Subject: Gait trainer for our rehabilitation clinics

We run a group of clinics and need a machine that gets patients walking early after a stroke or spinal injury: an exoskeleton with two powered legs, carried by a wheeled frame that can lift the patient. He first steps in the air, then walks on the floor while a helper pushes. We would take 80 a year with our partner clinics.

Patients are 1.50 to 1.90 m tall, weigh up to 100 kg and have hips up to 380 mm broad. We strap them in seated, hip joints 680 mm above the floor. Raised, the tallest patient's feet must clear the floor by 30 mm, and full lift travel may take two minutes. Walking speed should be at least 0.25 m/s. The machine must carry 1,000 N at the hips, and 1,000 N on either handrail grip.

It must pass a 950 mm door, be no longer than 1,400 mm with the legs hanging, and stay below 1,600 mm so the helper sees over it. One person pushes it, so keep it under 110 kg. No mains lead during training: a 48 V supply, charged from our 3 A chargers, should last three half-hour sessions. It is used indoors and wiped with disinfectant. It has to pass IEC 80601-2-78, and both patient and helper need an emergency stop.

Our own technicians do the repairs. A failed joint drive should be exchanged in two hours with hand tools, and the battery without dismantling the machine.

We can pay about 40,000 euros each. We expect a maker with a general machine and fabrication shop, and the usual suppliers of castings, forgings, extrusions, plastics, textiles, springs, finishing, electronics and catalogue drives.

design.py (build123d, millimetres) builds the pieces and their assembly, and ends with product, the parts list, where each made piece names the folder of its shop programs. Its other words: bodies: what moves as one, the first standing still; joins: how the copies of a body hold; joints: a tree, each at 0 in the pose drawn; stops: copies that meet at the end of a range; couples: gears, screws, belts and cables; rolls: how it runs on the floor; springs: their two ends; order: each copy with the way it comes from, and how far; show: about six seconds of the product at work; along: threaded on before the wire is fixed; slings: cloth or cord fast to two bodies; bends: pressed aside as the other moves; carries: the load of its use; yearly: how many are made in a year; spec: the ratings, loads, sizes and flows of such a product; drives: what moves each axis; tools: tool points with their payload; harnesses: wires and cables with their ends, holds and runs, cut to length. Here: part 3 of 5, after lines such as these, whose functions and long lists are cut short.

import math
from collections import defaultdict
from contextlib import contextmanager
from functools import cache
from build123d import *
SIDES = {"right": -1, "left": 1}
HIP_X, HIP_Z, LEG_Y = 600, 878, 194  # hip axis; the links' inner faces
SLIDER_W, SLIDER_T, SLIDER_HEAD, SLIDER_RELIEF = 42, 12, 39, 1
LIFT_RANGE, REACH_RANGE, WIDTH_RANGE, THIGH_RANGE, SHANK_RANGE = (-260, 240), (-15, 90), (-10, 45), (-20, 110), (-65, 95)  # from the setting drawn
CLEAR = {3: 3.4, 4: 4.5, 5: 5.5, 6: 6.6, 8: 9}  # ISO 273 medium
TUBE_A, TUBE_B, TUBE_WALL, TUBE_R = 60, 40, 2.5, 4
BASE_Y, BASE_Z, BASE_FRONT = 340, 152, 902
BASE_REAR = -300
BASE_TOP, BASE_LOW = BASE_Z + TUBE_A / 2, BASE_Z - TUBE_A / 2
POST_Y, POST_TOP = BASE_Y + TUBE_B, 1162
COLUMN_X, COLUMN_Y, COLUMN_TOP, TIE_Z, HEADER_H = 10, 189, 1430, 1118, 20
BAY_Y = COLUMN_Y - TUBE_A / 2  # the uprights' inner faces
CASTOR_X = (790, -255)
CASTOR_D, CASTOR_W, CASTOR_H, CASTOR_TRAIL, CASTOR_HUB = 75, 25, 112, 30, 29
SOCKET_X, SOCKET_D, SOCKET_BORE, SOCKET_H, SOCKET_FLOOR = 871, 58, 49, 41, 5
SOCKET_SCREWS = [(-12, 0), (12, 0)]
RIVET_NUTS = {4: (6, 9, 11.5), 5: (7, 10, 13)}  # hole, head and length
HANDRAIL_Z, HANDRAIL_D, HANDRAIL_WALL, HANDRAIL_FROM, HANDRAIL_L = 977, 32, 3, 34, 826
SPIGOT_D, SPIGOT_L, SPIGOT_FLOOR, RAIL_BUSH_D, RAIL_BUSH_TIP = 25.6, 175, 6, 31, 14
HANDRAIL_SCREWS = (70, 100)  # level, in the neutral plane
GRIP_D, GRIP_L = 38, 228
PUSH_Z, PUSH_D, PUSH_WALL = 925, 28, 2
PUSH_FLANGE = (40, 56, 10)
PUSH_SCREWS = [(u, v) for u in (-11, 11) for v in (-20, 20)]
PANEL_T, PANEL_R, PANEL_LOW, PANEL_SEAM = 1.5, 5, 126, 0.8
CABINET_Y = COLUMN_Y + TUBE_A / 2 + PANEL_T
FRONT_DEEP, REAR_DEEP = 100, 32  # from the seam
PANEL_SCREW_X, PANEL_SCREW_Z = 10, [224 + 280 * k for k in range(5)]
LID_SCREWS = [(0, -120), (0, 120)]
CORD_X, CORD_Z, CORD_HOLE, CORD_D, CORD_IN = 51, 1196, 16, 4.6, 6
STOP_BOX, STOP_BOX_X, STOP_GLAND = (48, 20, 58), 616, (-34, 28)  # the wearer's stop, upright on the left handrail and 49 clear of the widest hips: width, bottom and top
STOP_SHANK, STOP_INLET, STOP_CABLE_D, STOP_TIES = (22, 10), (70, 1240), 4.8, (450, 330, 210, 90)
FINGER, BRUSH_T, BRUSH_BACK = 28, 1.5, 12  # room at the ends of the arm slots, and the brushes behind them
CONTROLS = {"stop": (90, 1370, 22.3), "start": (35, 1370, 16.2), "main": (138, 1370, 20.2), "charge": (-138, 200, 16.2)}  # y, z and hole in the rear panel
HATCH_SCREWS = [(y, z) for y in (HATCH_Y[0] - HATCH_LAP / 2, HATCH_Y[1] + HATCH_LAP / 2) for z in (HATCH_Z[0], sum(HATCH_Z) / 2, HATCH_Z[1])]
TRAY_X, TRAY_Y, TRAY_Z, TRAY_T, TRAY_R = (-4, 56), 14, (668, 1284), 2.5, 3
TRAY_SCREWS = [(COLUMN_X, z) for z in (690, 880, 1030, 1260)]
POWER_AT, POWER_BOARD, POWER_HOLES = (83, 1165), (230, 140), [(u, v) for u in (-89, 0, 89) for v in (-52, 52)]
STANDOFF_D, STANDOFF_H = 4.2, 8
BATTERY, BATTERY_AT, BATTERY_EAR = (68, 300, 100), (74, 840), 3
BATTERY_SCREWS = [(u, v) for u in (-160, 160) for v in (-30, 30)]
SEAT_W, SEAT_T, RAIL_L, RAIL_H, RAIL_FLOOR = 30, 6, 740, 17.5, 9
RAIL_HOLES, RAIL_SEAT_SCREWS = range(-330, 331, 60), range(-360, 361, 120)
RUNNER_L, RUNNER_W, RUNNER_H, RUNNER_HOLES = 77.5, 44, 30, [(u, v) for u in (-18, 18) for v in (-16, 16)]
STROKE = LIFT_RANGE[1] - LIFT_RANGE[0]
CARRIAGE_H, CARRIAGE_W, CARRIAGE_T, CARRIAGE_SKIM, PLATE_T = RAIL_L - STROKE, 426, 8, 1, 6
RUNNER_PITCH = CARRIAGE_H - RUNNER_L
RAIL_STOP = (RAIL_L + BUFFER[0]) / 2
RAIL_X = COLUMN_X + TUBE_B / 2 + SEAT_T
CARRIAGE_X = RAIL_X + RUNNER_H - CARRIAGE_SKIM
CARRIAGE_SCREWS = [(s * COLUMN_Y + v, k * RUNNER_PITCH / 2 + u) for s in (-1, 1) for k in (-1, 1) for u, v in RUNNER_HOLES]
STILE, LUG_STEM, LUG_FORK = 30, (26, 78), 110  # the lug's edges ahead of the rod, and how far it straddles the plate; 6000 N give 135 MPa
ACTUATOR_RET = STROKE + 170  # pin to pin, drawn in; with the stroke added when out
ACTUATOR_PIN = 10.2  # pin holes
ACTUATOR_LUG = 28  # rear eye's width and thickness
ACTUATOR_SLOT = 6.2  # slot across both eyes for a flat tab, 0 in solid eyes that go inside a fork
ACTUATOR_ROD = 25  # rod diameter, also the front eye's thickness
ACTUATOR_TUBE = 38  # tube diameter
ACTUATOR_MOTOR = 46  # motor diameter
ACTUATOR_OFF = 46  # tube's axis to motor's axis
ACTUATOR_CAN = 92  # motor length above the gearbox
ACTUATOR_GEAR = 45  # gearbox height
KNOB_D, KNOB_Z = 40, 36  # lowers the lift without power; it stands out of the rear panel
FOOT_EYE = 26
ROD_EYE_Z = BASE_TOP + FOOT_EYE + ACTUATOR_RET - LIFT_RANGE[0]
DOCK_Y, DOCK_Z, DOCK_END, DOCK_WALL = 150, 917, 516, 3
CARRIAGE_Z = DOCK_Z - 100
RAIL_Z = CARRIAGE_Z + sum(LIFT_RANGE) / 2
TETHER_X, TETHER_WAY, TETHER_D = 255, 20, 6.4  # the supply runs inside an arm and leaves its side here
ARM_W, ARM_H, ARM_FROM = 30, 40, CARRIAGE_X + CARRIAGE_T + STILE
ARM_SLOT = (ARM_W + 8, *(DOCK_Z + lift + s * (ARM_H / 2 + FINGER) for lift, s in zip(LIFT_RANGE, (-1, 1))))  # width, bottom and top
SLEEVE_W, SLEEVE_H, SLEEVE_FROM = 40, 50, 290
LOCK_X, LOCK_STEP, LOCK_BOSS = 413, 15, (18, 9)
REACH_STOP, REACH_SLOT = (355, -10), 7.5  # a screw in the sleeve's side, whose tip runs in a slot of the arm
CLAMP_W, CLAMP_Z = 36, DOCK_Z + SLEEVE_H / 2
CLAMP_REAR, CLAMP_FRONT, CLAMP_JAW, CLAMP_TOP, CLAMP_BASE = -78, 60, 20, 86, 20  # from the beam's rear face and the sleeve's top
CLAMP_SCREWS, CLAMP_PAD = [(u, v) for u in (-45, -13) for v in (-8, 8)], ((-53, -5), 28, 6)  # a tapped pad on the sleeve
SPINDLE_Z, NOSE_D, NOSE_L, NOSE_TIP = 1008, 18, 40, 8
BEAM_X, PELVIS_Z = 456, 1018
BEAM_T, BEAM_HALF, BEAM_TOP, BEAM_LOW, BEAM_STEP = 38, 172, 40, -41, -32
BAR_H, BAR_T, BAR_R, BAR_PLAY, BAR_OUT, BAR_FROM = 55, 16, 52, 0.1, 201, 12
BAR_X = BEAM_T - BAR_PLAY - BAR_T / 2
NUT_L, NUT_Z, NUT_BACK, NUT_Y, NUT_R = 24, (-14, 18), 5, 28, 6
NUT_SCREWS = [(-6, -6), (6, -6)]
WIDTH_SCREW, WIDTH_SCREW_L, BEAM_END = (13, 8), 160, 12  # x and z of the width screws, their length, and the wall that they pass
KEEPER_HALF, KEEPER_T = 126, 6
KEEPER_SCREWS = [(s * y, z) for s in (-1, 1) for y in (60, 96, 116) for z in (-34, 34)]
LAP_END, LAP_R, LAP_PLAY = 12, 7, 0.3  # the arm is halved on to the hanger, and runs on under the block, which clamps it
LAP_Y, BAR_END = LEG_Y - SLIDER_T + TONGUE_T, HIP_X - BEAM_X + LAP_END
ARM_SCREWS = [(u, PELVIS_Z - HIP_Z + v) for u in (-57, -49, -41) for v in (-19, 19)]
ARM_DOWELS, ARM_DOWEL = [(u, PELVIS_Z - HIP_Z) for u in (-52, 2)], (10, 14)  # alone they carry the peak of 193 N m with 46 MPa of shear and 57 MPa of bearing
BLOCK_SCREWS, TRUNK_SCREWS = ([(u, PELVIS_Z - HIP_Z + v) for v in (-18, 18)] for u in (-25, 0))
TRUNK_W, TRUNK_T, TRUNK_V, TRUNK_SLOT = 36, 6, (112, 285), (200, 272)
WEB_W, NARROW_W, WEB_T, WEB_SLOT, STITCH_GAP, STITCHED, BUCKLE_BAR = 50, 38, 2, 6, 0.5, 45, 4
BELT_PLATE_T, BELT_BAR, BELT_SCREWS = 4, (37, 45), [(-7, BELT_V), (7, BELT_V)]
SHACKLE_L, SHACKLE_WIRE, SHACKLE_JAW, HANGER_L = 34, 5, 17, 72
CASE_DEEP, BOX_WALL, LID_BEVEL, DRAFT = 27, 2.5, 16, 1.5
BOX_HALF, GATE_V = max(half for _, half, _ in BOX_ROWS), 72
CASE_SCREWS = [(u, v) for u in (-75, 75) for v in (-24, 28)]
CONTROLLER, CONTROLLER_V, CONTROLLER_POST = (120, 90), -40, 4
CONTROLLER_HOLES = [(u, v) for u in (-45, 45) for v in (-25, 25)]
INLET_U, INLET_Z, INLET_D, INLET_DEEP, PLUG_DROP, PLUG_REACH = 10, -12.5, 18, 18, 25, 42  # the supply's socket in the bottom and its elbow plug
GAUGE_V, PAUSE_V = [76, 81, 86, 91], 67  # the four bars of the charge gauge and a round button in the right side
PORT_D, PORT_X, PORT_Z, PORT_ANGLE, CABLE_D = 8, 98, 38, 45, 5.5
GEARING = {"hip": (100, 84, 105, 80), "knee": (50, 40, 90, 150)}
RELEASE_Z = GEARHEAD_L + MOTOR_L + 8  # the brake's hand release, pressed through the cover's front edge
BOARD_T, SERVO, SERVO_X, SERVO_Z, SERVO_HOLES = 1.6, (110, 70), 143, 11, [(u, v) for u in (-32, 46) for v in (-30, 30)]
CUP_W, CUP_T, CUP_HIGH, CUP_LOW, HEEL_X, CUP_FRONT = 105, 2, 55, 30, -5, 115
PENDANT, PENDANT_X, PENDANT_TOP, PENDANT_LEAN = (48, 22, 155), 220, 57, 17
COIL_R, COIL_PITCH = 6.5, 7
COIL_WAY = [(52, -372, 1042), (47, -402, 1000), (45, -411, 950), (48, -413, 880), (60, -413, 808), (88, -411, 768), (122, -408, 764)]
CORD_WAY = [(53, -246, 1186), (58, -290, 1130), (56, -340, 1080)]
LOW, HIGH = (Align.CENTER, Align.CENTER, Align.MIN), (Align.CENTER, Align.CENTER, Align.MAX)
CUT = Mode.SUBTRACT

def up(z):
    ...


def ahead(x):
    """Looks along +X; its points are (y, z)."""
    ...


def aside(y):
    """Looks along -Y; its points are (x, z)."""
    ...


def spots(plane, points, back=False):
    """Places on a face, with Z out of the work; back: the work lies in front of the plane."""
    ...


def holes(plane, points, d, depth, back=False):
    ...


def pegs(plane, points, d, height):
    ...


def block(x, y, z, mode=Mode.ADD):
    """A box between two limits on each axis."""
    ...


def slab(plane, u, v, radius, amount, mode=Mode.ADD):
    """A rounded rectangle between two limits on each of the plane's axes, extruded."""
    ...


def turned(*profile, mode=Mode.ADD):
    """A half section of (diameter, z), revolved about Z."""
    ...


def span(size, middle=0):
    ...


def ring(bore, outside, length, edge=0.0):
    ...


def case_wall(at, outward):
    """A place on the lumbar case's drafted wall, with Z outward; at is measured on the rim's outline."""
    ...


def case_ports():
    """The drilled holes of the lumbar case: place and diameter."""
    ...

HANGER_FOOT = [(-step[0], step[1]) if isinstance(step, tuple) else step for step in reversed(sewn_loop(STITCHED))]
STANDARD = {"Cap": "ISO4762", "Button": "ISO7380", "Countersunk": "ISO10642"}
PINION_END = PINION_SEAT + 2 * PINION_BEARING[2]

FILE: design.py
def make_castor_fork():
    top, axle, sheet = -5.1, CASTOR_D / 2 - CASTOR_H, 2.5
    with BuildPart() as fork:
        pegs(up(top - sheet), [(0, 0)], 44, sheet)
        for s in (-1, 1):
            with BuildSketch(aside(s * (CASTOR_HUB + sheet) / 2)) as cheek:
                Polygon((-20, top), (-18, axle + 18), (CASTOR_TRAIL + 4, axle - 14), (CASTOR_TRAIL + 14, axle + 2), (20, top), align=None)
                fillet([v for v in cheek.vertices() if v.Y < top - 1], 9)
            extrude(amount=sheet / 2, both=True)
        block((-20, -20 + sheet), span(CASTOR_HUB), (top - 22, top))
        with BuildSketch(Plane.XZ):  # the brake pedal, released
            Polygon((12, axle + 44), (12, axle + 40), (CASTOR_TRAIL + 26, axle + 39), (CASTOR_TRAIL + 26, axle + 42), align=None)
        extrude(amount=CASTOR_HUB / 2 + sheet, both=True)
        pegs(aside(CASTOR_HUB / 2 + 4), [(15, axle + 44)], 7, CASTOR_HUB + 8)  # the pedal's rivet
        with Locations(Location((CASTOR_TRAIL, 0, axle), (90, 0, 0))):
            Cylinder(7, CASTOR_HUB + 11)
            Cylinder(7, CASTOR_HUB, mode=CUT)
            Cylinder(4, CASTOR_HUB)
        holes(Plane.XY, [(0, 0)], 12.1, 10)
    return fork.part


def make_castor_wheel():
    with BuildPart() as wheel:
        with Locations(Location((CASTOR_TRAIL, 0, CASTOR_D / 2 - CASTOR_H), (90, 0, 0))):
            Cylinder(CASTOR_D / 2, CASTOR_W)
            fillet(wheel.edges().filter_by(GeomType.CIRCLE), 8)
            Cylinder(27, CASTOR_W, mode=CUT)
            Cylinder(27, CASTOR_W - 8)
            Cylinder(21, CASTOR_W - 2)  # thread guards
            Cylinder(9, CASTOR_HUB - 0.2)
            Cylinder(4.05, CASTOR_HUB, mode=CUT)
    return wheel.part


def make_guide_rail():
    with BuildPart() as rail:
        block(span(RAIL_L), span(20), (0, RAIL_H))
        for s in (-1, 1):
            block(span(RAIL_L), (s * 7.3, s * 10), (7, 12), CUT)
        holes(up(RAIL_H), [(x, 0) for x in RAIL_HOLES], 6, RAIL_H)
        holes(up(RAIL_H), [(x, 0) for x in RAIL_HOLES], 9.5, RAIL_H - RAIL_FLOOR)
    return rail.part


def make_runner_block():
    with BuildPart() as runner:
        block(span(RUNNER_L), span(RUNNER_W - 1), (4.6, RUNNER_H - 1))
        block(span(50.5), span(RUNNER_W), (4.6, RUNNER_H))
        block(span(RUNNER_L), span(20.1), (0, RAIL_H + 0.05), CUT)
        for s in (-1, 1):
            block(span(RUNNER_L), (s * 7.35, s * 11), (7.05, 11.95))
        holes(up(RUNNER_H), RUNNER_HOLES, 5, 8)
    return runner.part


def make_actuator_housing():
    low = ACTUATOR_LUG / 2 + 4  # gearbox's underside
    top = ACTUATOR_RET - ACTUATOR_ROD / 2 - ACTUATOR_PIN / 2 - 4
    with BuildPart() as housing:
        with BuildSketch(Plane.XY.offset(low)):
            with Locations((-ACTUATOR_OFF / 2, 0)):
                SlotCenterToCenter(ACTUATOR_OFF, ACTUATOR_MOTOR + 6)
        extrude(amount=ACTUATOR_GEAR)
        fillet(housing.edges().group_by(Axis.Z)[0] + housing.edges().group_by(Axis.Z)[-1], 2.5)
        with BuildSketch(Plane.XY.offset(low + ACTUATOR_GEAR * 0.6)):
            with Locations((-ACTUATOR_OFF / 2, 0)):
                SlotCenterToCenter(ACTUATOR_OFF, ACTUATOR_MOTOR + 7)
                SlotCenterToCenter(ACTUATOR_OFF, ACTUATOR_MOTOR + 5, mode=Mode.SUBTRACT)
        extrude(amount=0.6, mode=Mode.SUBTRACT)  # gearbox joint
        with Locations((0, 0, low / 2 + 1)):
            Box(ACTUATOR_LUG, ACTUATOR_LUG, low + 2)
        with Locations(Location((0, 0, 0), (90, 0, 0))):
            Cylinder(ACTUATOR_LUG / 2, ACTUATOR_LUG)
            Cylinder(ACTUATOR_PIN / 2, 2 * ACTUATOR_LUG, mode=Mode.SUBTRACT)
        if ACTUATOR_SLOT:
            with Locations((0, 0, -2)):
                Box(2 * ACTUATOR_LUG, ACTUATOR_SLOT, ACTUATOR_LUG, mode=Mode.SUBTRACT)
        with Locations((-ACTUATOR_OFF * 0.9, 0, low - 5)):
            Cylinder(5, 12)  # cable gland
            Cylinder(2.5, 30)
        with Locations((0, 0, (low + ACTUATOR_GEAR + top) / 2)):
            Cylinder(ACTUATOR_TUBE / 2, top - low - ACTUATOR_GEAR)
        with Locations((0, 0, top - 7)):
            Cylinder(ACTUATOR_TUBE / 2 + 1.5, 14)  # end cap with the wiper
        with Locations((0, 0, low + ACTUATOR_GEAR - 2)):
            Cylinder(ACTUATOR_ROD / 2 + 0.15, ACTUATOR_RET, align=(Align.CENTER, Align.CENTER, Align.MIN), mode=Mode.SUBTRACT)
    return housing.part


def make_actuator_motor():
    with BuildPart() as motor:
        with Locations((-ACTUATOR_OFF, 0, ACTUATOR_LUG / 2 + 4 + ACTUATOR_GEAR)):
            Cylinder(ACTUATOR_MOTOR / 2 - 2, ACTUATOR_CAN, align=(Align.CENTER, Align.CENTER, Align.MIN))
            fillet(motor.edges().group_by(Axis.Z)[-1], 3)
    return motor.part


def make_lowering_knob():
    with BuildPart() as knob:
        with Locations(*spots(aside(-ACTUATOR_MOTOR / 2 - 3), [(-ACTUATOR_OFF / 2, KNOB_Z)])):
            Cylinder(8, 12, align=LOW)
            with Locations((0, 0, 12)):
                Cylinder(KNOB_D / 2, 16, align=LOW)
                with PolarLocations(KNOB_D / 2 + 2, 6):
                    Cylinder(6, 16, align=LOW, mode=CUT)
    return knob.part


def make_actuator_rod():
    with BuildPart() as rod:
        with Locations((0, 0, ACTUATOR_RET + ACTUATOR_ROD / 2)):
            Cylinder(ACTUATOR_ROD / 2, ACTUATOR_RET + ACTUATOR_ROD / 2 - ACTUATOR_LUG / 2 - 4 - ACTUATOR_GEAR, align=(Align.CENTER, Align.CENTER, Align.MAX))
        chamfer(rod.edges().group_by(Axis.Z)[-1], 2)
        with Locations(Location((0, 0, ACTUATOR_RET), (90, 0, 0))):
            Cylinder(ACTUATOR_PIN / 2, 2 * ACTUATOR_ROD, mode=Mode.SUBTRACT)
        if ACTUATOR_SLOT:
            with Locations((0, 0, ACTUATOR_RET + 2)):
                Box(2 * ACTUATOR_ROD, ACTUATOR_SLOT, ACTUATOR_ROD, mode=Mode.SUBTRACT)
    return rod.part

def make_clevis_pin(grip):
    near, far = -grip - 0.1, -grip - 1.15
    with BuildPart() as pin:
        turned((0, 3), (14, 3), (14, 0), (10, 0), (10, near), (8, near), (8, far), (10, far), (10, -grip - 4), (8, -grip - 5), (0, -grip - 5))
    return pin.part


def make_e_clip():
    with BuildPart() as clip:
        add(ring(8, 16, 1))
        block((0, 9), span(6.8), (0, 1), CUT)
    return clip.part


def make_battery():
    deep, wide, high = BATTERY
    with BuildPart() as pack:
        slab(Plane.XY, span(wide), span(high), 8, deep)
        fillet(pack.edges().group_by(Axis.Z)[-1], 4)
        slab(Plane.XY, span(wide + 40), span(high - 20), 5, BATTERY_EAR)
        holes(up(BATTERY_EAR), BATTERY_SCREWS, CLEAR[4], BATTERY_EAR)
    return pack.part


def make_panel_part(hole, collar, head, deep):
    """A button, switch or socket without its ring nut, as fitted in the rear panel; head is its outline in front of the collar."""
    with BuildPart() as part:
        turned((0, -deep), (hole - 0.3, -deep), (hole - 0.3, 0), (collar, 0), *head)
    return part.part


def make_panel_nut(hole):
    with BuildPart() as nut:
        with BuildSketch():
            RegularPolygon(hole / 2 + 2, 6, major_radius=False)
            Circle(hole / 2 - 0.15, mode=CUT)
        extrude(amount=-4)
    return nut.part


def make_stop_box():
    """The origin lies on the axis of the handrail that it is clamped on."""
    wide, low, top = STOP_BOX
    with BuildPart() as box:
        slab(up(low), span(wide), span(wide), 6, top - low)
        fillet(box.edges().group_by(Axis.Z)[-1], 2)
        pegs(ahead(-15), [(0, 0)], HANDRAIL_D + 10, 30)
        block(span(30), span(12), (-HANDRAIL_D / 2 - 14, 0))
        block(span(30), span(2), (-HANDRAIL_D, 0), CUT)
        pegs(aside(9), [(0, -HANDRAIL_D / 2 - 9)], 7, 18)
        holes(ahead(15), [(0, 0)], HANDRAIL_D, 30)
        holes(up(top), [(0, 0)], *STOP_SHANK)
        pegs(ahead(STOP_GLAND[0]), [(0, STOP_GLAND[1])], 12, 12)
    return box.part


def make_stop_head():
    (collar, head), (shank, deep) = PANEL_PARTS["stop"][3:5], STOP_SHANK
    with BuildPart() as button:
        turned(*[(d, STOP_BOX[2] + z) for d, z in ((0, -deep), (shank, -deep), (shank, 0), (collar, 0), *head)])
    return button.part


CASE_SIDE = 1.15 * BOX_WALL


def make_charge_gauge():
    """The origin lies on the outer face of the case's side, which its four lenses reach."""
    middle = sum(GAUGE_V) / len(GAUGE_V)
    with BuildPart() as gauge:
        block(span(20), span(16), (-CASE_SIDE - 6, -CASE_SIDE))
        for v in GAUGE_V:
            slab(up(-CASE_SIDE), span(1.7, v - middle), span(11.2), 0.7, CASE_SIDE)
    return gauge.part


def make_pause_button():
    with BuildPart() as button:
        turned((0, -14), (6.5, -14), (6.5, -CASE_SIDE - 3), (7.5, -CASE_SIDE - 0.3), (6.5, -CASE_SIDE - 0.3), (6.5, 0), (9, 0), (8.5, 1), (5, 1), (5, 2), (0, 2))
    return button.part


def make_supply_plug():
    with BuildPart() as plug:
        turned((0, -8), (13.4, -8), (14.7, -5), (13.9, -5), (13.9, 2), (18, 2), (18, PLUG_DROP + 7), (14, PLUG_DROP + 9), (0, PLUG_DROP + 9))
        with Locations(*spots(Plane.XZ, [(0, PLUG_DROP)], back=True)):
            Cone(7, 5, PLUG_REACH, align=LOW)
    return plug.part


def make_slot_brush():
    with BuildPart() as brush:
        block((ARM_SLOT[1] - BRUSH_BACK, ARM_SLOT[2] + BRUSH_BACK), (0.5, ARM_SLOT[0] / 2 + BRUSH_BACK), span(BRUSH_T))
        block(span(ARM_H + 1, DOCK_Z), span(ARM_W + 1), span(BRUSH_T), CUT)
    return brush.part


def make_tie_mount():
    with BuildPart() as mount:
        slab(Plane.XY, span(19), span(19), 2, 1.5)
        block(span(9), span(8), (0, 5))
        block(span(5), span(8), (1.5, 3.5), CUT)
    return mount.part


PENDANT_BACK = -HANDRAIL_D / 2
PENDANT_FACE = PENDANT_BACK - PENDANT[1]
PENDANT_KEYS = [(s * 10, PENDANT_TOP - 44) for s in (-1, 1)]
PENDANT_AT = Pos(PENDANT_X, -POST_Y, HANDRAIL_Z) * Rot(PENDANT_LEAN, 0, 0)


def make_pendant():
    """The origin lies on the axis of the handrail that it hangs on."""
    wide, thick, long = PENDANT
    with BuildPart() as pendant:
        slab(aside(PENDANT_BACK), span(wide), (PENDANT_TOP - long, PENDANT_TOP), 13, thick)
        fillet(pendant.edges().group_by(Axis.Y)[0] + pendant.edges().group_by(Axis.Y)[-1], 4)
        slab(aside(PENDANT_FACE), span(wide - 10), (PENDANT_TOP - long + 12, PENDANT_TOP - 12), 7, -0.6, CUT)
        with BuildSketch(Plane.YZ):  # sprung hook that clips over the rail
            r = HANDRAIL_D / 2
            Circle(r + 2)
            Circle(r, mode=CUT)
            Polygon((-2 * r, 0), (-2 * r, -2 * r), (2 * r, -2 * r), (2 * r, -0.6 * r), (0, 0), align=None, mode=CUT)
        extrude(amount=9, both=True)
        with Locations((0, PENDANT_BACK - thick / 2, PENDANT_TOP - long)):
            Cone(3, 4.5, 20, align=HIGH)
            for k in range(5):  # ribs of the cord's sleeve
                with Locations((0, 0, -4 * k)):
                    Cylinder(5.5 - 0.4 * k, 2.5, align=HIGH)
    return pendant.part


def make_pendant_keypad():
    with BuildPart() as keypad:
        slab(aside(PENDANT_FACE), span(PENDANT[0] - 11), (PENDANT_TOP - PENDANT[2] + 12.5, PENDANT_TOP - 12.5), 6.5, -0.6)
        for x, z in PENDANT_KEYS:
            slab(aside(PENDANT_FACE), span(12, x), span(12, z), 2, 1.2)
    return keypad.part


def make_pendant_cord():
    """From inside the grommet, over the handrail in its coil, to the pendant; the origin lies in the grommet."""
    origin = Vector(CORD_X, -CABINET_Y, CORD_Z)
    middle = Edge.make_spline([Vector(p) - origin for p in COIL_WAY])
    count = 4 * round(middle.length / COIL_PITCH)
    coil, across = [], Vector(1, 0, 0)
    for k in range(count + 1):
        heading = middle.tangent_at(k / count)
        across = (across - heading * across.dot(heading)).normalized()
        coil.append(middle.position_at(k / count) + across.rotate(Axis((0, 0, 0), heading), 90 * k) * COIL_R)
    inlet = Plane(PENDANT_AT * Pos(0, PENDANT_BACK - PENDANT[1] / 2, PENDANT_TOP - PENDANT[2] - 20))
    turns = Edge.make_spline(coil)
    lead = Edge.make_spline([Vector(0, -4, 0), *(Vector(p) - origin for p in CORD_WAY), coil[0] - middle.tangent_at(0) * 14, coil[0]], [Vector(0, -1, 0), turns.tangent_at(0)])
    end = inlet.origin - origin
    tail = Edge.make_spline([coil[-1], coil[-1] + (end - coil[-1]).normalized() * 16, (coil[-1] + end) / 2 + Vector(8, 0, -4), end], [turns.tangent_at(1), inlet.z_dir])
    pieces = count // 4
    path = Wire([Edge.make_line((0, CORD_IN, 0), (0, -4, 0)), lead, *(turns.trim(k / pieces, (k + 1) / pieces) for k in range(pieces)), tail])
    with BuildPart() as cord:
        with BuildSketch(aside(CORD_IN)):
            Circle(CORD_D / 2)
        sweep(path=path)
    return cord.part


# ---------------------------------------------------------------- pieces
WHITE, RED, PALE = "#e6e6de paint", "#b5261c plastic", "#c9cbcb"
STEEL, SHEET, STAINLESS, ALU, HARD_ALU = "mild steel S235", "aluminium 5052-H32", "stainless steel 304", "aluminium 6061-T6", "aluminium 7075-T6"
PIECES = {}


def made(material, finish, *names, **more):
    PIECES.update({name: {"folder": name.lower().replace(" ", "_"), "material": material, "finish": finish, **more} for name in names})


def bought(name, sold_as, finish=None, grams=None, material=None, **more):
    PIECES[name] = {k: v for k, v in {"bought": sold_as, "finish": finish, "grams": grams, "material": material, **more}.items() if v}


def thread(d, pitch, start, end, male=False):
    return {"male": male, "d": d, "pitch": pitch, "from": start, "to": end}


made(STEEL, WHITE, "Base leg", "Cross member", "Post", "Column upright", "Post tie", "Column header", "Foot lug", "Castor boss")
made(STEEL, "blackened steel", "Rail seat")
made("structural steel S355", WHITE, "Handrail bush")
made("structural steel S355", "#cfcdc4 paint", "Carriage stile", "Dock arm")
made(STEEL, "#cfcdc4 paint", "Carriage plate", "Lift lug", "Dock sleeve", "Lock boss", "Clamp pad")
made(SHEET, WHITE, "Front panel", "Rear panel", "Cabinet lid", "Service hatch", "Battery plate")
made(STAINLESS, "stainless steel", "Push handle", "Handle flange", "Socket", "Left heel cup", "Right heel cup", "Foot plate", "Strap bar")
made("structural steel S355", "black paint", "Left belt plate", "Right belt plate")
made("stainless steel 303", "stainless steel", "Wheel spacer", "Bearing ring", "Shaft cap")
made(ALU, "aluminium", "Back beam", "Left pelvis arm", "Right pelvis arm", "Left hip block", "Right hip block", "Trunk upright", "Cuff bridge", "Thigh cuff", "Shank cuff")
made(HARD_ALU, "aluminium", "Handrail", "Keeper plate", "Left hip hanger", "Right hip hanger", "Gear housing", "Thigh slider", "Ankle strut", "Left stirrup", "Right stirrup")
made(HARD_ALU, "dark grey anodised aluminium", "Link")
made("alloy steel 42CrMo4", "blackened steel", "Ankle pin", "Handrail spigot")
made("alloy steel 42CrMo4", "ground steel", "Output shaft")
made("brass C360", "brass", "Width nut", threads=[thread(8, 1.25, *([WIDTH_SCREW[0], y, WIDTH_SCREW[1]] for y in span(NUT_L)))])
made(ALU, "aluminium", "Dock clamp", threads=[thread(12, 1.75, *([CLAMP_REAR + x, 0, SPINDLE_Z - CLAMP_Z] for x in (0, CLAMP_JAW)))])
made("stainless steel 303", "stainless steel", "Clamp nose", threads=[thread(12, 1.75, [0, 0, -NOSE_L], [0, 0, 23 - NOSE_L])])
made("spring steel", "spring steel", "Toe spring")
made("ABS", RED, "Left leg cover", "Right leg cover", "Lumbar lid")
made("ABS", f"{PALE} plastic", "Lumbar case")
made("PA12", f"{PALE} paint", "Inner shell")
made("PA12", "light grey plastic", "Sleeve liner")
made("card", "green card", "Housing gasket")
made("rubber", "black rubber", "Sole")
made("foam", "black foam", "Back pad", "Loop pad", "Thigh pad", "Shank pad")
made("fabric", "black fabric", "Right waist belt", "Left waist belt", "Leg loop", "Loop hanger", "Thigh strap", "Shank strap", "Foot strap", "Buckle strap")  # polyester webbing, 15 kN
made("FR4", "green", "Servo board", "Knee servo board", "Encoder board", "Controller board", "Power board")

GEAR_MOTOR = "brushless servo motor 42 mm, 48 V, 170 W, 4000 rpm, with planetary gearbox {} to 1 for 35 N m and 60 N m in an emergency stop, spring brake 0.6 N m with hand release, and open-collector encoder"
BEVEL_SET = "matched bevel gear set with shank pinion, module 2, 13 and 39 teeth, case-hardened"
CASTOR = "swivel castor 75 x 25, 112 high, stem M12 x 25, brake, 80 kg"
GUIDE = f"profile rail 20, {RAIL_L} long, with two carriages, 17.8 kN"
ACTUATOR = f"patient lift linear actuator 24 V, 6000 N, 5 mm/s, stroke {STROKE}, push only, with safety nut and hand lowering"
HANDSET = "two-button hand control with hook and coiled cord, 24 V"
for kind, (ratio, *_) in GEARING.items():
    title, unit = kind.title(), GEAR_MOTOR.format(ratio)
    bought(f"{title} gearhead case", unit, "bright steel", 330, "steel")
    bought(f"{title} planet carrier", unit, "steel", 240, "steel")
    bought(f"{title} motor stator", unit, "black paint", 360, "steel")
    bought(f"{title} motor rotor", unit, "nickel", 150, "steel")
    bought(f"{title} motor brake", unit, "zinc steel", 120, "steel", threads=[thread(3, 0.5, [s * 20, 0, RELEASE_Z], [s * 10, 0, RELEASE_Z]) for s in (-1, 1)])
    bought(f"{title} motor encoder", unit, "black plastic", 20, "PBT")
bought("Release button", "push rod M3 with red cap, for a brake's hand release", "red plastic", 2, "steel", threads=[thread(3, 0.5, [0, 0, 12], [0, 0, 22], True)])
bought("Bevel wheel", BEVEL_SET, "blackened steel", 360, "case-hardened steel 16MnCr5")
bought("Bevel pinion", BEVEL_SET, "blackened steel", 105, "case-hardened steel 16MnCr5", threads=[thread(20, 1, [0, 0, PINION_END - 1], [0, 0, PINION_END + 6], True)])
bought("Pinion nut", "slotted bearing lock nut M20 x 1", "steel", 15, "steel", threads=[thread(20, 1, [0, 0, 0], [0, 0, 5.5])])
for kind, joint_grams, pinion_grams in (("inner", 13, 20), ("outer", 28, 45)):
    bought(f"Joint bearing {kind} ring", "sealed ball bearing 6905-2RS, 25 x 42 x 9", "ground steel", joint_grams, "bearing steel")
    bought(f"Pinion bearing {kind} ring", "angular contact ball bearing 7004 B, 20 x 42 x 12, 40 degrees, matched for pairing back to back", "ground steel", pinion_grams, "bearing steel")
bought("Wheel key", "parallel key DIN6885 A 8 x 7 x 20, steel C45", "steel", 8, "steel")
bought("Stop pin", "through-hardened parallel pin 8 m6 x 14", "ground steel", 5.5, "bearing steel")
bought("Dowel", "ISO2338 5x10")
bought("Arm dowel", "hardened dowel pin 10 m6 x 14, steel, ISO 8734", "ground steel", 8.5, "bearing steel")
bought("Angle magnet", "diametrically magnetised disc magnet 6 x 3, NdFeB N35", "nickel", 0.6, "NdFeB")
bought("Insert", "INSERT M3x4")
for d, (_, _, long) in RIVET_NUTS.items():
    bought(f"Rivet nut M{d}", f"blind rivet nut M{d}, countersunk head, sheet 1.5-3.5, steel", "zinc steel", 1.5, "steel", threads=[thread(d, 0.3 + d / 10, [0, 0, d + 1 - long], [0, 0, -long])])
bought("Rail stop", "rubber bump stop 25 x 20 on a steel plate, one stud M6 x 18", "black rubber", 21, "rubber", threads=[thread(6, 1, [0, 0, 0], [0, 0, -18], True)])
bought("Clinch nut", "CLINCH M4")
bought("Standoff", "STANDOFF M3x8")
bought("Washer", "ISO7089 M6")
bought("Ankle washer", "large washer DIN9021 6.4 x 18 x 1.6, A2", "stainless steel", 3, "stainless steel")
bought("Width screw", "fully threaded socket cap screw M8, 160 long, A2", "stainless steel", 58, "stainless steel", threads=[thread(8, 1.25, [0, 0, 0], [0, 0, -WIDTH_SCREW_L], True)])
bought("Collar nut", "ISO7040 M8")
RIVET_GRIPS = {"Rivet": CUP_T + WEB_T, "Long rivet": CUP_T + 2 * WEB_T + STITCH_GAP}
for name, grip in RIVET_GRIPS.items():
    bought(name, f"RIVET 4x{grip:g}")
bought("Belt buckle", "steel cam buckle clip for 50 mm webbing, 10 kN", "zinc steel", 105, "steel")
bought("Loop buckle", "steel cam buckle clip for 38 mm webbing, 7 kN", "zinc steel", 85, "steel")
SHACKLE, SHACKLE_THREAD = "forged shackle for 38 mm webbing, with M6 screw pin, 8 kN", (6, 1, [0, 0, -SHACKLE_JAW / 2], [0, 0, -SHACKLE_JAW / 2 - SHACKLE_WIRE])
bought("Shackle bow", SHACKLE, "blackened steel", 26, "steel", threads=[thread(*SHACKLE_THREAD)])
bought("Shackle pin", SHACKLE, "blackened steel", 8, "steel", threads=[thread(*SHACKLE_THREAD, True)])
bought("Foot buckle", "welded loop buckle for 38 mm webbing, 4 mm wire", "stainless steel", 12, "stainless steel")
for name, wide in (("Thigh", WEB_W), ("Shank", WEB_W), ("Foot", NARROW_W)):
    bought(f"{name} fastener", f"hook and loop tape, {wide} wide, cut for the {name.lower()}", "black fabric", 5, "fabric")
bought("E-clip", "DIN6799 8")
bought("Clamp spindle", "ROD M12x80")
bought("Foot pin", "grooved clevis pin 10 x 33", "zinc steel", 24, "steel")
bought("Rod pin", "grooved clevis pin 10 x 30", "zinc steel", 22, "steel")
bought("Ankle bush", "wrapped bronze bush 16 x 18 x 20", "bronze", 9, "bronze")
bought("Thrust washer", "bronze thrust washer 16 x 26 x 0.5", "bronze", 1, "bronze")
bought("Castor head", CASTOR, "zinc steel", 69, "steel", threads=[thread(12, 1.75, [0, 0, 0], [0, 0, 25], True)])
bought("Castor fork", CASTOR, "zinc steel", 180, "steel")
bought("Castor wheel", CASTOR, "#55575a rubber", 101, "rubber")
bought("Guide rail", GUIDE, "ground steel", 1630, "bearing steel")
bought("Runner block", GUIDE, "ground steel", 300, "bearing steel", threads=[thread(5, 0.8, [*p, RUNNER_H], [*p, RUNNER_H - 8]) for p in RUNNER_HOLES])
bought("Actuator housing", ACTUATOR, "aluminium", 1420, "aluminium and zinc")
bought("Actuator motor", ACTUATOR, "black paint", 525, "steel")
bought("Actuator rod", ACTUATOR, "chrome", 1180, "stainless steel")
bought("Lowering knob", ACTUATOR, "red plastic", 20, "PA6")
bought("Leg plug", "ribbed tube plug 60 x 40, flat", "white plastic", 10, "LDPE")
bought("Post cap", "ribbed tube plug 60 x 40, domed", "white plastic", 14, "LDPE")
bought("Grip", "foam rubber grip for 32 mm tube, 230 long", "black rubber", 30, "rubber")
bought("Clamp handle", "tapered machine handle 26 x 72, bush M12", "black plastic", 45, "bakelite", threads=[thread(12, 1.75, [0, 0, 0], [0, 0, 20])])
bought("Lock lever", "clamping lever 63, stud M8 x 18", "black paint", 80, "zinc", threads=[thread(8, 1.25, [0, 0, 0], [0, 0, 18], True)])
BUSH_SIZES = {"Cover bush": (2.5, 12, CABLE_D), "Case bush": (3, 6, CABLE_D), "Arm bush": (DOCK_WALL, 6, TETHER_D),
              "Carriage bush": (CARRIAGE_T, 4, TETHER_D)}  # wall, tail and bore
for name, (wall, _, bore) in BUSH_SIZES.items():
    bought(name, f"strain relief grommet for an 8 mm hole, {wall} mm wall, {bore} mm cable", "black rubber", 1, "rubber")
bought("Cord grommet", "cord grip grommet for a 16 mm hole, 4.6 mm cord", "black rubber", 2, "rubber")
bought("Stop cable grommet", "cord grip grommet for a 16 mm hole, 4.8 mm cord", "black rubber", 2, "rubber")
bought("Slot brush", "self-adhesive brush strip, 18 mm bristles, 620 long", "black plastic", 21, "PA6", flexible=True)
bought("Tie mount", "self-adhesive cable tie mount 19 x 19", "white plastic", 1, "PA6")
bought("Pendant", HANDSET, "white plastic", 110, "ABS")
bought("Pendant keypad", HANDSET, "#a9aca4 plastic", 8, "PC")
bought("Pendant cord", HANDSET, "white plastic", 70, "TPU", flexible=True)
bought("Battery", "lithium iron phosphate battery pack 48 V, 7.5 Ah, 30 A, with 25 A fuse, protection board, thermistor and charging lead", "black plastic", 3400, "ABS")
STOP_STATION = "emergency stop button in a box, 40 mm head, 2 NC, with clamp for 32 mm tube and cable"
STOP_THREAD = (STOP_SHANK[0], 1, [0, 0, STOP_BOX[2]], [0, 0, STOP_BOX[2] - STOP_SHANK[1]])
bought("Stop box", STOP_STATION, "yellow plastic", 90, "PC", threads=[thread(*STOP_THREAD)])
bought("Stop head", STOP_STATION, "red plastic", 25, "PA6", threads=[thread(*STOP_THREAD, True)])
bought("Charge gauge", "four-bar LED display, 5 mm pitch, green, 5 mA, common cathode, with leads", "dark grey plastic", 3, "PC")
bought("Pause button", "snap-in push button 7 mm, momentary, 1 NO, with leads", "black plastic", 2, "PA6")
INLET = "push-pull panel socket M18, 2 poles, 35 A"
bought("Supply socket", INLET, "chrome", 22, "brass", threads=[thread(INLET_D - 0.3, 1, [0, 0, 0], [0, 0, -10], True)])
bought("Supply socket nut", INLET, "chrome", 5, "brass", threads=[thread(INLET_D - 0.3, 1, [0, 0, 0], [0, 0, -4])])
bought("Supply plug", "self-latching push-pull elbow plug, 2 poles, 35 A", "chrome", 60, "brass")
PANEL_PARTS = {  # name, sold as, finish, collar, head and depth
    "stop": ("Stop button", "one-piece emergency stop button 22 mm, 40 mm head, 2 NC, solder tags", "red plastic", 29.5, [(29.5, 11), (18, 11), (18, 20), (40, 20), (40, 31), (37, 35), (30, 38), (16, 39), (0, 39)], 30),
    "start": ("Start button", "panel push button 16 mm, momentary, 2 NO, 24 V 3 A", "green plastic", 19, [(19, 3), (14, 3), (14, 6), (0, 6)], 28),
    "main": ("Main switch", "round rocker switch 20 mm, 60 V DC 3 A", "black plastic", 23, [(23, 2), (16, 2), (14, 6), (0, 6)], 24),
    "charge": ("Charge socket", "circular panel socket 16 mm, 4 poles, 5 A, with captive cap", "black plastic", 20, [(20, 2), (16, 2), (16, 3), (19, 3), (19, 11), (17, 12), (0, 12)], 14)}
for key, (name, sold_as, finish, *_) in PANEL_PARTS.items():
    bought(name, sold_as, finish, 25, "PA6", threads=[thread(CONTROLS[key][2] - 0.3, 1, [0, 0, 0], [0, 0, -10], True)])
    bought(f"{name} nut", sold_as, "grey plastic", 3, "PA6", threads=[thread(CONTROLS[key][2] - 0.3, 1, [0, 0, 0], [0, 0, -4])])

# ---------------------------------------------------------------- putting it together
PLACES, BODIES = defaultdict(list), defaultdict(list, frame=[])
JOINS, JOINTS, STOPS, COUPLES, DRIVES, SPRINGS, TOOLS, WHEELS, BENDS, SLINGS, STEPS = [], [], [], [], [], [], [], [], [], [], [[]]
TIES, BUSHES = defaultdict(list), {}
X, Y, Z = Vector(1, 0, 0), Vector(0, 1, 0), Vector(0, 0, 1)


def point(place, *xyz):
    return [round(v, 3) for v in (place * Pos(*xyz)).position]


def way(place, direction=Z):
    return [round(v, 6) for v in (place * Pos(direction)).position - place.position]


def placed(origin, x_dir, z_dir):
    return Plane(origin, x_dir, z_dir).location


def copy(name, body, place):
    PLACES[name].append(place)
    BODIES[body].append(f"{name}-{len(PLACES[name])}")
    return BODIES[body][-1]


def step(names, come=None, travel=60, **more):
    STEPS[-1].append({"put": list(names), **({"from": list(come), "travel": travel} if come is not None else {}), **more})


def join(how, one, *others):
    JOINS.extend([one, other, how] for other in others)


def put(name, body, place, come=None, travel=60, **joins):
    """Adds one copy as a step of its own, and joins it: weld=[...], press=[...] and so on."""
    new = copy(name, body, place)
    step([new], come, travel)
    for how, others in joins.items():
        join(how, new, *others)
    return new


def threaded(name, body, place, **joins):
    """Adds a strap or tape that is led through its place by hand."""
    new = put(name, body, place, **joins)
    STEPS[-1][-1]["in_place"] = "threaded"
    return new


def screws(kind, d, length, body, places, travel=None):
    """Those in metal on the pelvis and the legs go in with thread locker, but for the ones that set a length."""
    name = f"{kind} screw M{d}x{length}"
    bought(name, f"{STANDARD[kind]} M{d}x{length}", "stainless steel")
    names = [copy(name, body, place) for place in places]
    step(names, way(places[0]), travel or length + 4)
    return names


def pressed_in(name, body, places, host, come=Z):
    names = [copy(name, body, place) for place in places]
    step(names, way(places[0], come), 16)
    join("press", host, *names)  # inserts are melted in and standoffs clinched


def rivet_nuts(d, places, tube):
    names = [copy(f"Rivet nut M{d}", "frame", place) for place in places]
    step(names, way(places[0]), 20)
    join("crimp", tube, *names)


def tie_mounts(key, host, points, lie, out, body="frame"):
    for at in (placed(p, lie, out) for p in points):
        TIES[key].append((put("Tie mount", body, at, out, 15, glue=[host]), at))


@contextmanager
def bench(name):
    """What is put in here is built aside."""
    STEPS.append([])
    yield
    steps = STEPS.pop()
    STEPS[-1].append({"group": name, "steps": steps})


@contextmanager
def group(name, come=None, travel=100):
    """What is put in here is built aside, and goes on as one."""
    with bench(name):
        yield
    step([f"@{name}"], come, travel)


def on(place, plane, points, back=False):
    return [place * spot for spot in spots(plane, points, back)]


def joint(name, kind, parent, body, at, axis, limits=None, **more):
    JOINTS.append({"name": name, "type": kind, "on": parent, "moves": body, "at": list(at), "axis": list(axis), **({"range": list(limits)} if limits else {}), **more})


def stops(name, limits, *pairs):
    STOPS.extend({"joint": name, "at": at, "between": pair} for at, pair in zip(limits, pairs * 2))


def build_frame():
    """MIG-welded in a jig and powder coated; then castors, plugs and sockets."""
    cross = put("Cross member", "frame", Pos(COLUMN_X, 0, BASE_Z))
    put("Foot lug", "frame", placed((COLUMN_X - PLATE_T / 2, 0, BASE_TOP + FOOT_EYE), Y, X), Z, weld=[cross])
    legs, posts, uprights = [], [], []
    for s in SIDES.values():
        legs.append(put("Base leg", "frame", Pos(0, s * BASE_Y, BASE_Z), Y * s, weld=[cross]))
        for x in CASTOR_X:
            put("Castor boss", "frame", Pos(x, s * BASE_Y, CASTOR_H), -Z, weld=legs[-1:])
        uprights.append(put("Column upright", "frame", Pos(COLUMN_X, s * COLUMN_Y, BASE_TOP) * Rot(0, 0, 90 + 90 * s), Z, weld=[cross]))
        tie = put("Post tie", "frame", Pos(COLUMN_X, s * (COLUMN_Y + TUBE_A / 2), TIE_Z) * Rot(0, 0, 90 + 90 * s), Y * s, weld=uprights[-1:])
        posts.append(put("Post", "frame", Pos(0, s * POST_Y, BASE_LOW), Y * s, weld=[legs[-1], tie]))
        put("Handrail bush", "frame", placed((-TUBE_A / 2, s * POST_Y, HANDRAIL_Z), -Z, X), X, 80, weld=posts[-1:])
    header = put("Column header", "frame", Pos(COLUMN_X, 0, COLUMN_TOP - HEADER_H / 2), Z, weld=uprights)
    rivet_nuts(4, on(Pos(COLUMN_X, 0, 0), up(COLUMN_TOP), LID_SCREWS), header)
    rivet_nuts(5, spots(aside(BAY_Y), TRAY_SCREWS), uprights[1])
    for (side, s), leg, post, upright in zip(SIDES.items(), legs, posts, uprights):
        rivet_nuts(5, on(Pos(SOCKET_X, s * BASE_Y, 0), up(BASE_TOP), SOCKET_SCREWS), leg)
        rivet_nuts(5, on(Pos(0, s * POST_Y, PUSH_Z), ahead(-TUBE_A / 2), PUSH_SCREWS, back=True), post)
        rivet_nuts(4, spots(aside(s * (CABINET_Y - PANEL_T)), [(COLUMN_X + k * PANEL_SCREW_X, z) for k in (-1, 1) for z in PANEL_SCREW_Z], s > 0), upright)
        rivet_nuts(5, spots(ahead(COLUMN_X + TUBE_B / 2), [(s * COLUMN_Y, RAIL_Z + x) for x in RAIL_SEAT_SCREWS]), upright)
        for x, out in ((BASE_FRONT, X), (BASE_REAR, -X)):
            put("Leg plug", "frame", placed((x, s * BASE_Y, BASE_Z), Z, out), out, 30, press=[leg])
        put("Post cap", "frame", Pos(0, s * POST_Y, POST_TOP), Z, 30, press=[post])
        socket = Pos(SOCKET_X, s * BASE_Y, BASE_TOP)
        put("Socket", "frame", socket, Z)
        screws("Button", 5, 20, "frame", on(socket, up(SOCKET_FLOOR), SOCKET_SCREWS))
        for end, x in zip(("front", "rear"), CASTOR_X):
            at, fork, wheel = Pos(x, s * BASE_Y, CASTOR_H) * Rot(0, 0, 180), f"{side} {end} castor", f"{side} {end} wheel"
            step([copy("Castor head", "frame", at), copy("Castor fork", fork, at), copy("Castor wheel", wheel, at)], -Z, 40)
            joint(fork, "hinge", "frame", fork, at.position, Z)
            joint(wheel, "hinge", fork, wheel, (x - CASTOR_TRAIL, s * BASE_Y, CASTOR_D / 2), Y)
            WHEELS.append([wheel, BODIES[wheel][0]])


def build_lift():
    """Both ground seats are clamped to one flat jig and bedded on the uprights in levelling epoxy; their screws are tightened once it has set.
    The left rail is tightened last, as the carriage is run along it."""
    for n, s in enumerate(SIDES.values(), 1):
        rail = placed((RAIL_X, s * COLUMN_Y, RAIL_Z), Z, X)
        put("Rail seat", "frame", rail, X, glue=[f"Column upright-{n}"])
        screws("Countersunk", 5, 20, "frame", on(rail, Plane.XY, [(x, 0) for x in RAIL_SEAT_SCREWS]))
        put("Guide rail", "frame", rail, X)
        screws("Cap", 5, 14, "frame", on(rail, up(RAIL_FLOOR), [(x, 0) for x in RAIL_HOLES]))
        runners = [put("Runner block", "carriage", rail * Pos(CARRIAGE_Z - RAIL_Z + k * RUNNER_PITCH / 2, 0, 0), Z, RAIL_L) for k in (-1, 1)]
        ends = [put("Rail stop", "frame", rail * Pos(k * RAIL_STOP, 0, 0), X) for k in (-1, 1)]
    stops("lift", LIFT_RANGE, *map(list, zip(runners, ends)))
    at = placed((CARRIAGE_X, 0, CARRIAGE_Z), Y, X)
    with group("carriage weldment", X):
        plate = put("Carriage plate", "carriage", at)
        put("Lift lug", "carriage", placed((COLUMN_X, PLATE_T / 2, ROD_EYE_Z), X, -Y), Z, LUG_FORK + 10, weld=[plate])
        for s in SIDES.values():
            stile = put("Carriage stile", "carriage", Pos(ARM_FROM - STILE / 2, s * DOCK_Y, CARRIAGE_Z), X, weld=[plate])
            put("Dock arm", "carriage", Pos(ARM_FROM, s * DOCK_Y, DOCK_Z), X, weld=[stile])
    screws("Cap", 5, 14, "carriage", on(at, up(CARRIAGE_T), CARRIAGE_SCREWS))
    foot, eye = Pos(COLUMN_X, 0, BASE_TOP + FOOT_EYE) * Rot(0, 0, -90), Pos(COLUMN_X, 0, ROD_EYE_Z)
    actuator = [copy("Actuator housing", "frame", foot), copy("Actuator rod", "carriage", eye * Pos(0, 0, -ACTUATOR_RET))]
    STEPS[-1].insert(-3, {"put": [*actuator, copy("Actuator motor", "frame", foot), copy("Lowering knob", "frame", foot)], "from": list(Z), "travel": 40})
    for name, place, body, grip in (("Foot pin", foot, "frame", ACTUATOR_LUG), ("Rod pin", eye, "carriage", ACTUATOR_ROD)):
        pin = place * placed((0, grip / 2, 0), X, Y)
        grooved = put(name, body, pin, way(pin), 40)
        put("E-clip", body, pin * Pos(0, 0, -grip - 1.12), way(pin, -X), 20, snap=[grooved])
    tie_mounts("carriage", plate, [(CARRIAGE_X, y, CARRIAGE_Z + z) for y, z in ((-80, -105), (5 - DOCK_Y, 10))], Z, -X, "carriage")
    at = placed((CARRIAGE_X, -DOCK_Y, DOCK_Z), Z, -X)
    BUSHES["carriage"] = put("Carriage bush", "carriage", at, -X, 15, snap=[plate]), at
    joint("lift", "slide", "frame", "carriage", (CARRIAGE_X, 0, CARRIAGE_Z), Z, LIFT_RANGE)
    # The rod only rests on the spindle's nut: it stays behind when the feet land, and rises when a stance leg lifts the pelvis.
    DRIVES.append({"joint": "lift", "by": actuator, "rated": 6000, "peak": 6000, "speed": 5, "brake": True})


REAR_PANEL = placed((COLUMN_X - REAR_DEEP, 0, 0), Y, X)  # its outer face; Z points into the cabinet
BATTERY_PLACE, POWER_PLACE = (placed((TRAY_X[1] - off, *at), -Z, -X) for at, off in ((BATTERY_AT, TRAY_T), (POWER_AT, STANDOFF_H)))
LANE_Y = 138  # beside the battery, for the lift's cable


def build_bay():
    """The board and the cables' ties are on the frame; what a panel carries unplugs from the board behind the hatch."""
    with group("battery plate", -Y, 30):
        tray = put("Battery plate", "frame", Pos(TRAY_X[1], TRAY_Y) * Rot(0, 0, 90))
        pressed_in("Standoff", "frame", on(POWER_PLACE, up(-STANDOFF_H), POWER_HOLES), tray, -Z)
        pressed_in("Clinch nut", "frame", on(BATTERY_PLACE, up(-TRAY_T), BATTERY_SCREWS, back=True), tray)
    screws("Button", 5, 16, "frame", spots(aside(BAY_Y - TRAY_T), TRAY_SCREWS))
    put("Power board", "frame", POWER_PLACE, -X)
    screws("Button", 3, 6, "frame", on(POWER_PLACE, up(BOARD_T), POWER_HOLES))
    tie_mounts("lift", "Column upright-2", [(COLUMN_X, BAY_Y, z) for z in range(260, 630, 120)], Z, -Y)
    tie_mounts("lift", tray, [(TRAY_X[1] - TRAY_T, LANE_Y, z) for z in range(740, 990, 120)], Z, -X)
    tie_mounts("lift", tray, [(TRAY_X[1] - TRAY_T, 70, 1030)], -Y, -X)
    tie_mounts("tether", "Column upright-1", [(COLUMN_X + 8, -BAY_Y, z) for z in range(700, 1330, 125)], Z, Y)
    tie_mounts("tether", "Column header-1", [(COLUMN_X + TUBE_B / 2, y, COLUMN_TOP - HEADER_H / 2) for y in (-90, 0, 90)], Y, X)
    tie_mounts("tether", "Column upright-2", [(COLUMN_X + 8, BAY_Y, 1315)], -Z, -Y)
    tie_mounts("inlet", "Column upright-2", [(COLUMN_X + TUBE_B / 2, COLUMN_Y - 12, 1310)], -Y, X)
    tie_mounts("pendant", "Column upright-1", [(COLUMN_X + TUBE_B / 2, -COLUMN_Y, z) for z in (1260, 1340)], Z, X)
    tie_mounts("pendant", "Column header-1", [(COLUMN_X + TUBE_B / 2, y, COLUMN_TOP - HEADER_H / 2) for y in (-120, -30, 25)], Y, X)


def build_cabinet():
    with group("rear panel", -X):
        panel = put("Rear panel", "frame", Pos(COLUMN_X - PANEL_SEAM / 2, CABINET_Y, 0) * Rot(0, 0, 180))
        pressed_in("Clinch nut", "frame", on(REAR_PANEL, up(PANEL_T), HATCH_SCREWS), panel)
        for key, (y, z, _) in CONTROLS.items():
            at = REAR_PANEL * Pos(y, z) * Rot(180, 0, 0)
            put(PANEL_PARTS[key][0], "frame", at, -X)
            put(f"{PANEL_PARTS[key][0]} nut", "frame", at * Pos(0, 0, -PANEL_T), X)
        tie_mounts("charge", panel, [point(REAR_PANEL, -50, z, PANEL_T) for z in range(280, 990, 140)], Z, X)
        tie_mounts("charge", panel, [point(REAR_PANEL, 0, 1025, PANEL_T)], Y, X)
    for s in SIDES.values():
        screws("Button", 4, 14, "frame", spots(aside(s * CABINET_Y), [(COLUMN_X - PANEL_SCREW_X, z) for z in PANEL_SCREW_Z], s > 0))
    with group("front panel", X, 520):
        panel = put("Front panel", "frame", Pos(COLUMN_X + PANEL_SEAM / 2, -CABINET_Y, 0))
        for k, s in enumerate(SIDES.values(), 1):
            for facing in (X, -X):
                at = placed((COLUMN_X + FRONT_DEEP - PANEL_T - BRUSH_T / 2, s * DOCK_Y, 0), Z, facing)
                BENDS.append([put("Slot brush", "frame", at, -X, 30, glue=[panel]), f"Dock arm-{k}"])
    for s in SIDES.values():
        screws("Button", 4, 14, "frame", spots(aside(s * CABINET_Y), [(COLUMN_X + PANEL_SCREW_X, z) for z in PANEL_SCREW_Z], s > 0))
    at = placed((TETHER_X, ARM_W / 2 - DOCK_Y, DOCK_Z), X, Y)
    BUSHES["arm"] = put("Arm bush", "carriage", at, Y, 15, snap=["Dock arm-1"]), at


def close_cabinet():
    """Last of all, when pendant and wearer's stop are plugged in. The battery goes in through the hatch."""
    step([copy("Battery", "frame", BATTERY_PLACE)], path=[[-135, 0, 0], [0, 0, 800]])
    screws("Button", 4, 10, "frame", on(BATTERY_PLACE, up(BATTERY_EAR), BATTERY_SCREWS))
    put("Service hatch", "frame", REAR_PANEL * Pos(0, 0, -PANEL_T), -X)
    screws("Button", 4, 8, "frame", on(REAR_PANEL, up(-PANEL_T), HATCH_SCREWS, back=True))
    lid = Pos(COLUMN_X, 0, COLUMN_TOP)
    put("Cabinet lid", "frame", lid, Z)
    screws("Button", 4, 14, "frame", on(lid, up(PANEL_T), LID_SCREWS))


STOP_BOX_AT = Pos(STOP_BOX_X, POST_Y, HANDRAIL_Z)

def build_handles():
    for k, s in enumerate(SIDES.values(), 1):
        put("Handrail spigot", "frame", placed((SPIGOT_FLOOR - TUBE_A / 2, s * POST_Y, HANDRAIL_Z), Y * -s, X), X, 80, glue=[f"Handrail bush-{k}"])  # retaining compound
        at = placed((HANDRAIL_FROM, s * POST_Y, HANDRAIL_Z), Y * -s, X)
        rail = put("Handrail", "frame", at, X, 140)
        if s > 0:
            box = [copy(name, "frame", STOP_BOX_AT) for name in ("Stop box", "Stop head")]
            step(box, X, 300)
            join("clamp", box[0], rail)
        screws("Button", 6, 20, "frame", on(at, ahead(HANDRAIL_D / 2), [(0, x) for x in HANDRAIL_SCREWS]))
        put("Grip", "frame", at * Pos(0, 0, HANDRAIL_L - GRIP_L), X, GRIP_L + 10, press=[rail])
    face = -TUBE_A / 2 - PUSH_FLANGE[2]
    flanges = [placed((-TUBE_A / 2, s * POST_Y, PUSH_Z), Y, -X) for s in SIDES.values()]
    with group("push handle weldment", -X):
        handle = put("Push handle", "frame", Pos(face, 0, PUSH_Z))
        for at in flanges:
            put("Handle flange", "frame", at, X, weld=[handle])  # TIG
    screws("Countersunk", 5, 25, "frame", [spot for at in flanges for spot in on(at, up(PUSH_FLANGE[2]), PUSH_SCREWS)])
    outlet = (CORD_X, -CABINET_Y, CORD_Z)
    put("Cord grommet", "frame", placed(outlet, X, -Y), -Y, 20, snap=["Front panel-1"])
    at = placed((STOP_INLET[0], CABINET_Y, STOP_INLET[1]), X, Y)
    BUSHES["stop"] = put("Stop cable grommet", "frame", at, Y, 20, snap=["Front panel-1"]), at
    for tube, at in (("Post-2", placed((12, POST_Y - TUBE_B / 2, HANDRAIL_Z + 53), Z, -Y)), ("Post tie-2", placed((COLUMN_X + TUBE_B / 2, POST_Y - 100, TIE_Z), Z, X))):
        TIES["stop"].append((put("Tie mount", "frame", at, way(at), 15, glue=[tube]), at))
    step([copy("Pendant", "frame", PENDANT_AT), copy("Pendant keypad", "frame", PENDANT_AT)], way(PENDANT_AT), 160)
    join("snap", "Pendant-1", "Handrail-1")
    step([copy("Pendant cord", "frame", Pos(*outlet))], in_place="threaded")


def build_dock():
    """Each lever pins its sleeve in one of eight holes, and four turns free it."""
    for k, (side, s) in enumerate(SIDES.items(), 1):
        under = Pos(LOCK_X, s * DOCK_Y, DOCK_Z - SLEEVE_H / 2 - LOCK_BOSS[1])
        with group(f"dock {k}", X, 240):
            sleeve = put("Dock sleeve", "dock", Pos(SLEEVE_FROM, s * DOCK_Y, DOCK_Z))
            put("Lock boss", "dock", under, -Z, weld=[sleeve])
            clamp = Pos(BEAM_X, s * DOCK_Y, CLAMP_Z)
            put("Clamp pad", "dock", clamp, Z, weld=[sleeve])
            for x, inward in ((SLEEVE_FROM, X), (DOCK_END, -X)):
                put("Sleeve liner", "dock", placed((x, s * DOCK_Y, DOCK_Z), inward, Z), -inward, glue=[sleeve])
            put("Dock clamp", "dock", clamp, Z)
            screws("Cap", 5, 20, "dock", on(clamp, up(CLAMP_BASE), CLAMP_SCREWS))
        stop, = screws("Button", 6, 8, "dock", spots(aside(s * DOCK_Y - SLEEVE_W / 2), [(REACH_STOP[0], DOCK_Z + REACH_STOP[1])]))
        lever = put("Lock lever", f"{side} dock lock", under * Rot(0, 0, -20 * s), -Z, 25)
        joint(f"{side} dock lock", "screw", "dock", f"{side} dock lock", under.position, -Z, (0, 5400), pitch=1.25, comes_out=True)
    joint("reach", "slide", "carriage", "dock", (LOCK_X, DOCK_Y, DOCK_Z), X, REACH_RANGE, after={f"{side} dock lock": 1440 for side in SIDES}, holds_by=[lever, "Dock arm-2"])
    stops("reach", REACH_RANGE, [stop, "Dock arm-2"])


PELVIS = Pos(BEAM_X, 0, PELVIS_Z)
LUMBAR = placed((BEAM_X - CASE_DEEP, 0, PELVIS_Z), -Y, -X)
CONTROLLER_PLACE = LUMBAR * Pos(0, CONTROLLER_V, BOX_WALL - CASE_DEEP + CONTROLLER_POST)
INLET_AT = LUMBAR * case_ports()["inlet"][0].location
GAUGE_AT, PAUSE_AT = (LUMBAR * case_wall((BOX_HALF, v, -CASE_DEEP / 2), (1, 0)).location for v in (sum(GAUGE_V) / len(GAUGE_V), PAUSE_V))
HIPS = {side: placed((HIP_X, s * LEG_Y, HIP_Z), -Z, Y * s) for side, s in SIDES.items()}


def build_pelvis():
    with group("pelvis", Z, 120):
        beam = put("Back beam", "dock", PELVIS)
        for side, s in SIDES.items():
            body, spindle = f"{side} pelvis side", f"{side} width screw"
            nut = put("Width nut", body, PELVIS * Pos(0, s * NUT_Y, 0), X)
            head = PELVIS * placed((WIDTH_SCREW[0], s * BEAM_HALF, WIDTH_SCREW[1]), X, Y * s)
            collar = put("Collar nut", spindle, head * Pos(0, 0, -BEAM_END - 0.1) * Rot(180, 0, 0), X)
            screw = put("Width screw", spindle, head, Y * s, WIDTH_SCREW_L + 4, glue=[collar])  # thread locker
            put(f"{side.title()} pelvis arm", body, PELVIS, X)
            screws("Countersunk", 4, 25, body, on(PELVIS, ahead(BAR_X + BAR_T / 2), [(s * NUT_Y + u, v) for u, v in NUT_SCREWS]))
            joint(spindle, "hinge", "dock", spindle, head.position, Y * -s, [360 * v / 1.25 for v in WIDTH_RANGE])
            joint(f"{side} width", "slide", "dock", body, point(PELVIS, BAR_X, s * 70, 0), Y * s, WIDTH_RANGE)
            COUPLES.append({"follows": f"{side} width", "drive": spindle, "ratio": 1.25 / 360, "between": [nut, screw]})
            stops(f"{side} width", WIDTH_RANGE, [nut, beam])
        keeper = PELVIS * ahead(BEAM_T).location
        put("Keeper plate", "dock", keeper, X)
        screws("Countersunk", 6, 20, "dock", on(keeper, up(KEEPER_T), KEEPER_SCREWS))
    for s in SIDES.values():
        at = placed((BEAM_X, s * DOCK_Y, SPINDLE_Z), Y, X)
        nose = copy("Clamp nose", "dock", at)
        step([nose], path=[[-10, 0, 0], [0, 0, 60]])
        rod = put("Clamp spindle", "dock", at * Pos(0, 0, 20 - NOSE_L), -X, 90, glue=[nose])  # thread locker
        put("Clamp handle", "dock", at * Pos(0, 0, -NOSE_L - 42) * Rot(180, 0, 0), -X, 25, glue=[rod])
    with group("lumbar case", Z, 320):
        case = put("Lumbar case", "dock", LUMBAR)
        pressed_in("Insert", "dock", on(CONTROLLER_PLACE, Plane.XY, CONTROLLER_HOLES), case)
        for side in SIDES:
            at = LUMBAR * case_ports()[side][0].location
            BUSHES[side] = put("Case bush", "dock", at, way(at), 12, snap=[case]), at
        put("Supply socket", "dock", INLET_AT, way(INLET_AT), 25)
        put("Supply socket nut", "dock", INLET_AT * Pos(0, 0, -BOX_WALL), way(INLET_AT, -Z), 20)
        put("Charge gauge", "dock", GAUGE_AT, way(GAUGE_AT, -Z), 8, glue=[case])
        put("Pause button", "dock", PAUSE_AT, way(PAUSE_AT), 20, snap=[case])
    screws("Button", 4, 10, "dock", on(LUMBAR, up(BOX_WALL - CASE_DEEP), CASE_SCREWS), 50)
    put("Supply plug", "dock", INLET_AT, way(INLET_AT), 20, snap=["Supply socket-1"])
    put("Controller board", "dock", CONTROLLER_PLACE, -X)
    screws("Button", 3, 6, "dock", on(CONTROLLER_PLACE, up(BOARD_T), CONTROLLER_HOLES))
    for side, s in SIDES.items():
        body, hip = f"{side} pelvis side", HIPS[side]
        inner = lambda points, z=-SLIDER_T: on(hip, up(z), [(-v, -s * u) for u, v in points], back=True)
        pressed_in("Arm dowel", body, inner(ARM_DOWELS, LAP_Y - LEG_Y + ARM_DOWEL[1] / 2), f"{side.title()} pelvis arm-1")
        put(f"{side.title()} hip hanger", body, hip, Y * -s, 30)
        screws("Button", 4, 16, body, inner(ARM_SCREWS))
        put(f"{side.title()} hip block", body, hip * Pos(0, 0, LAP_PLAY - SLIDER_RELIEF), Y * s)
        screws("Countersunk", 6, 30, body, inner(BLOCK_SCREWS))
        upright = placed((HIP_X, s * (LEG_Y - SLIDER_T), HIP_Z), X * s, Y * -s)
        put("Trunk upright", body, upright, Y * -s)
        put(f"{side.title()} belt plate", body, upright * Pos(0, 0, TRUNK_T), Y * -s)
        screws("Button", 6, 40, body, inner(TRUNK_SCREWS, -SLIDER_T - TRUNK_T - BELT_PLATE_T))
        screws("Button", 5, 10, body, on(upright, Plane.XY, BELT_SCREWS, back=True))


MODULES = {}
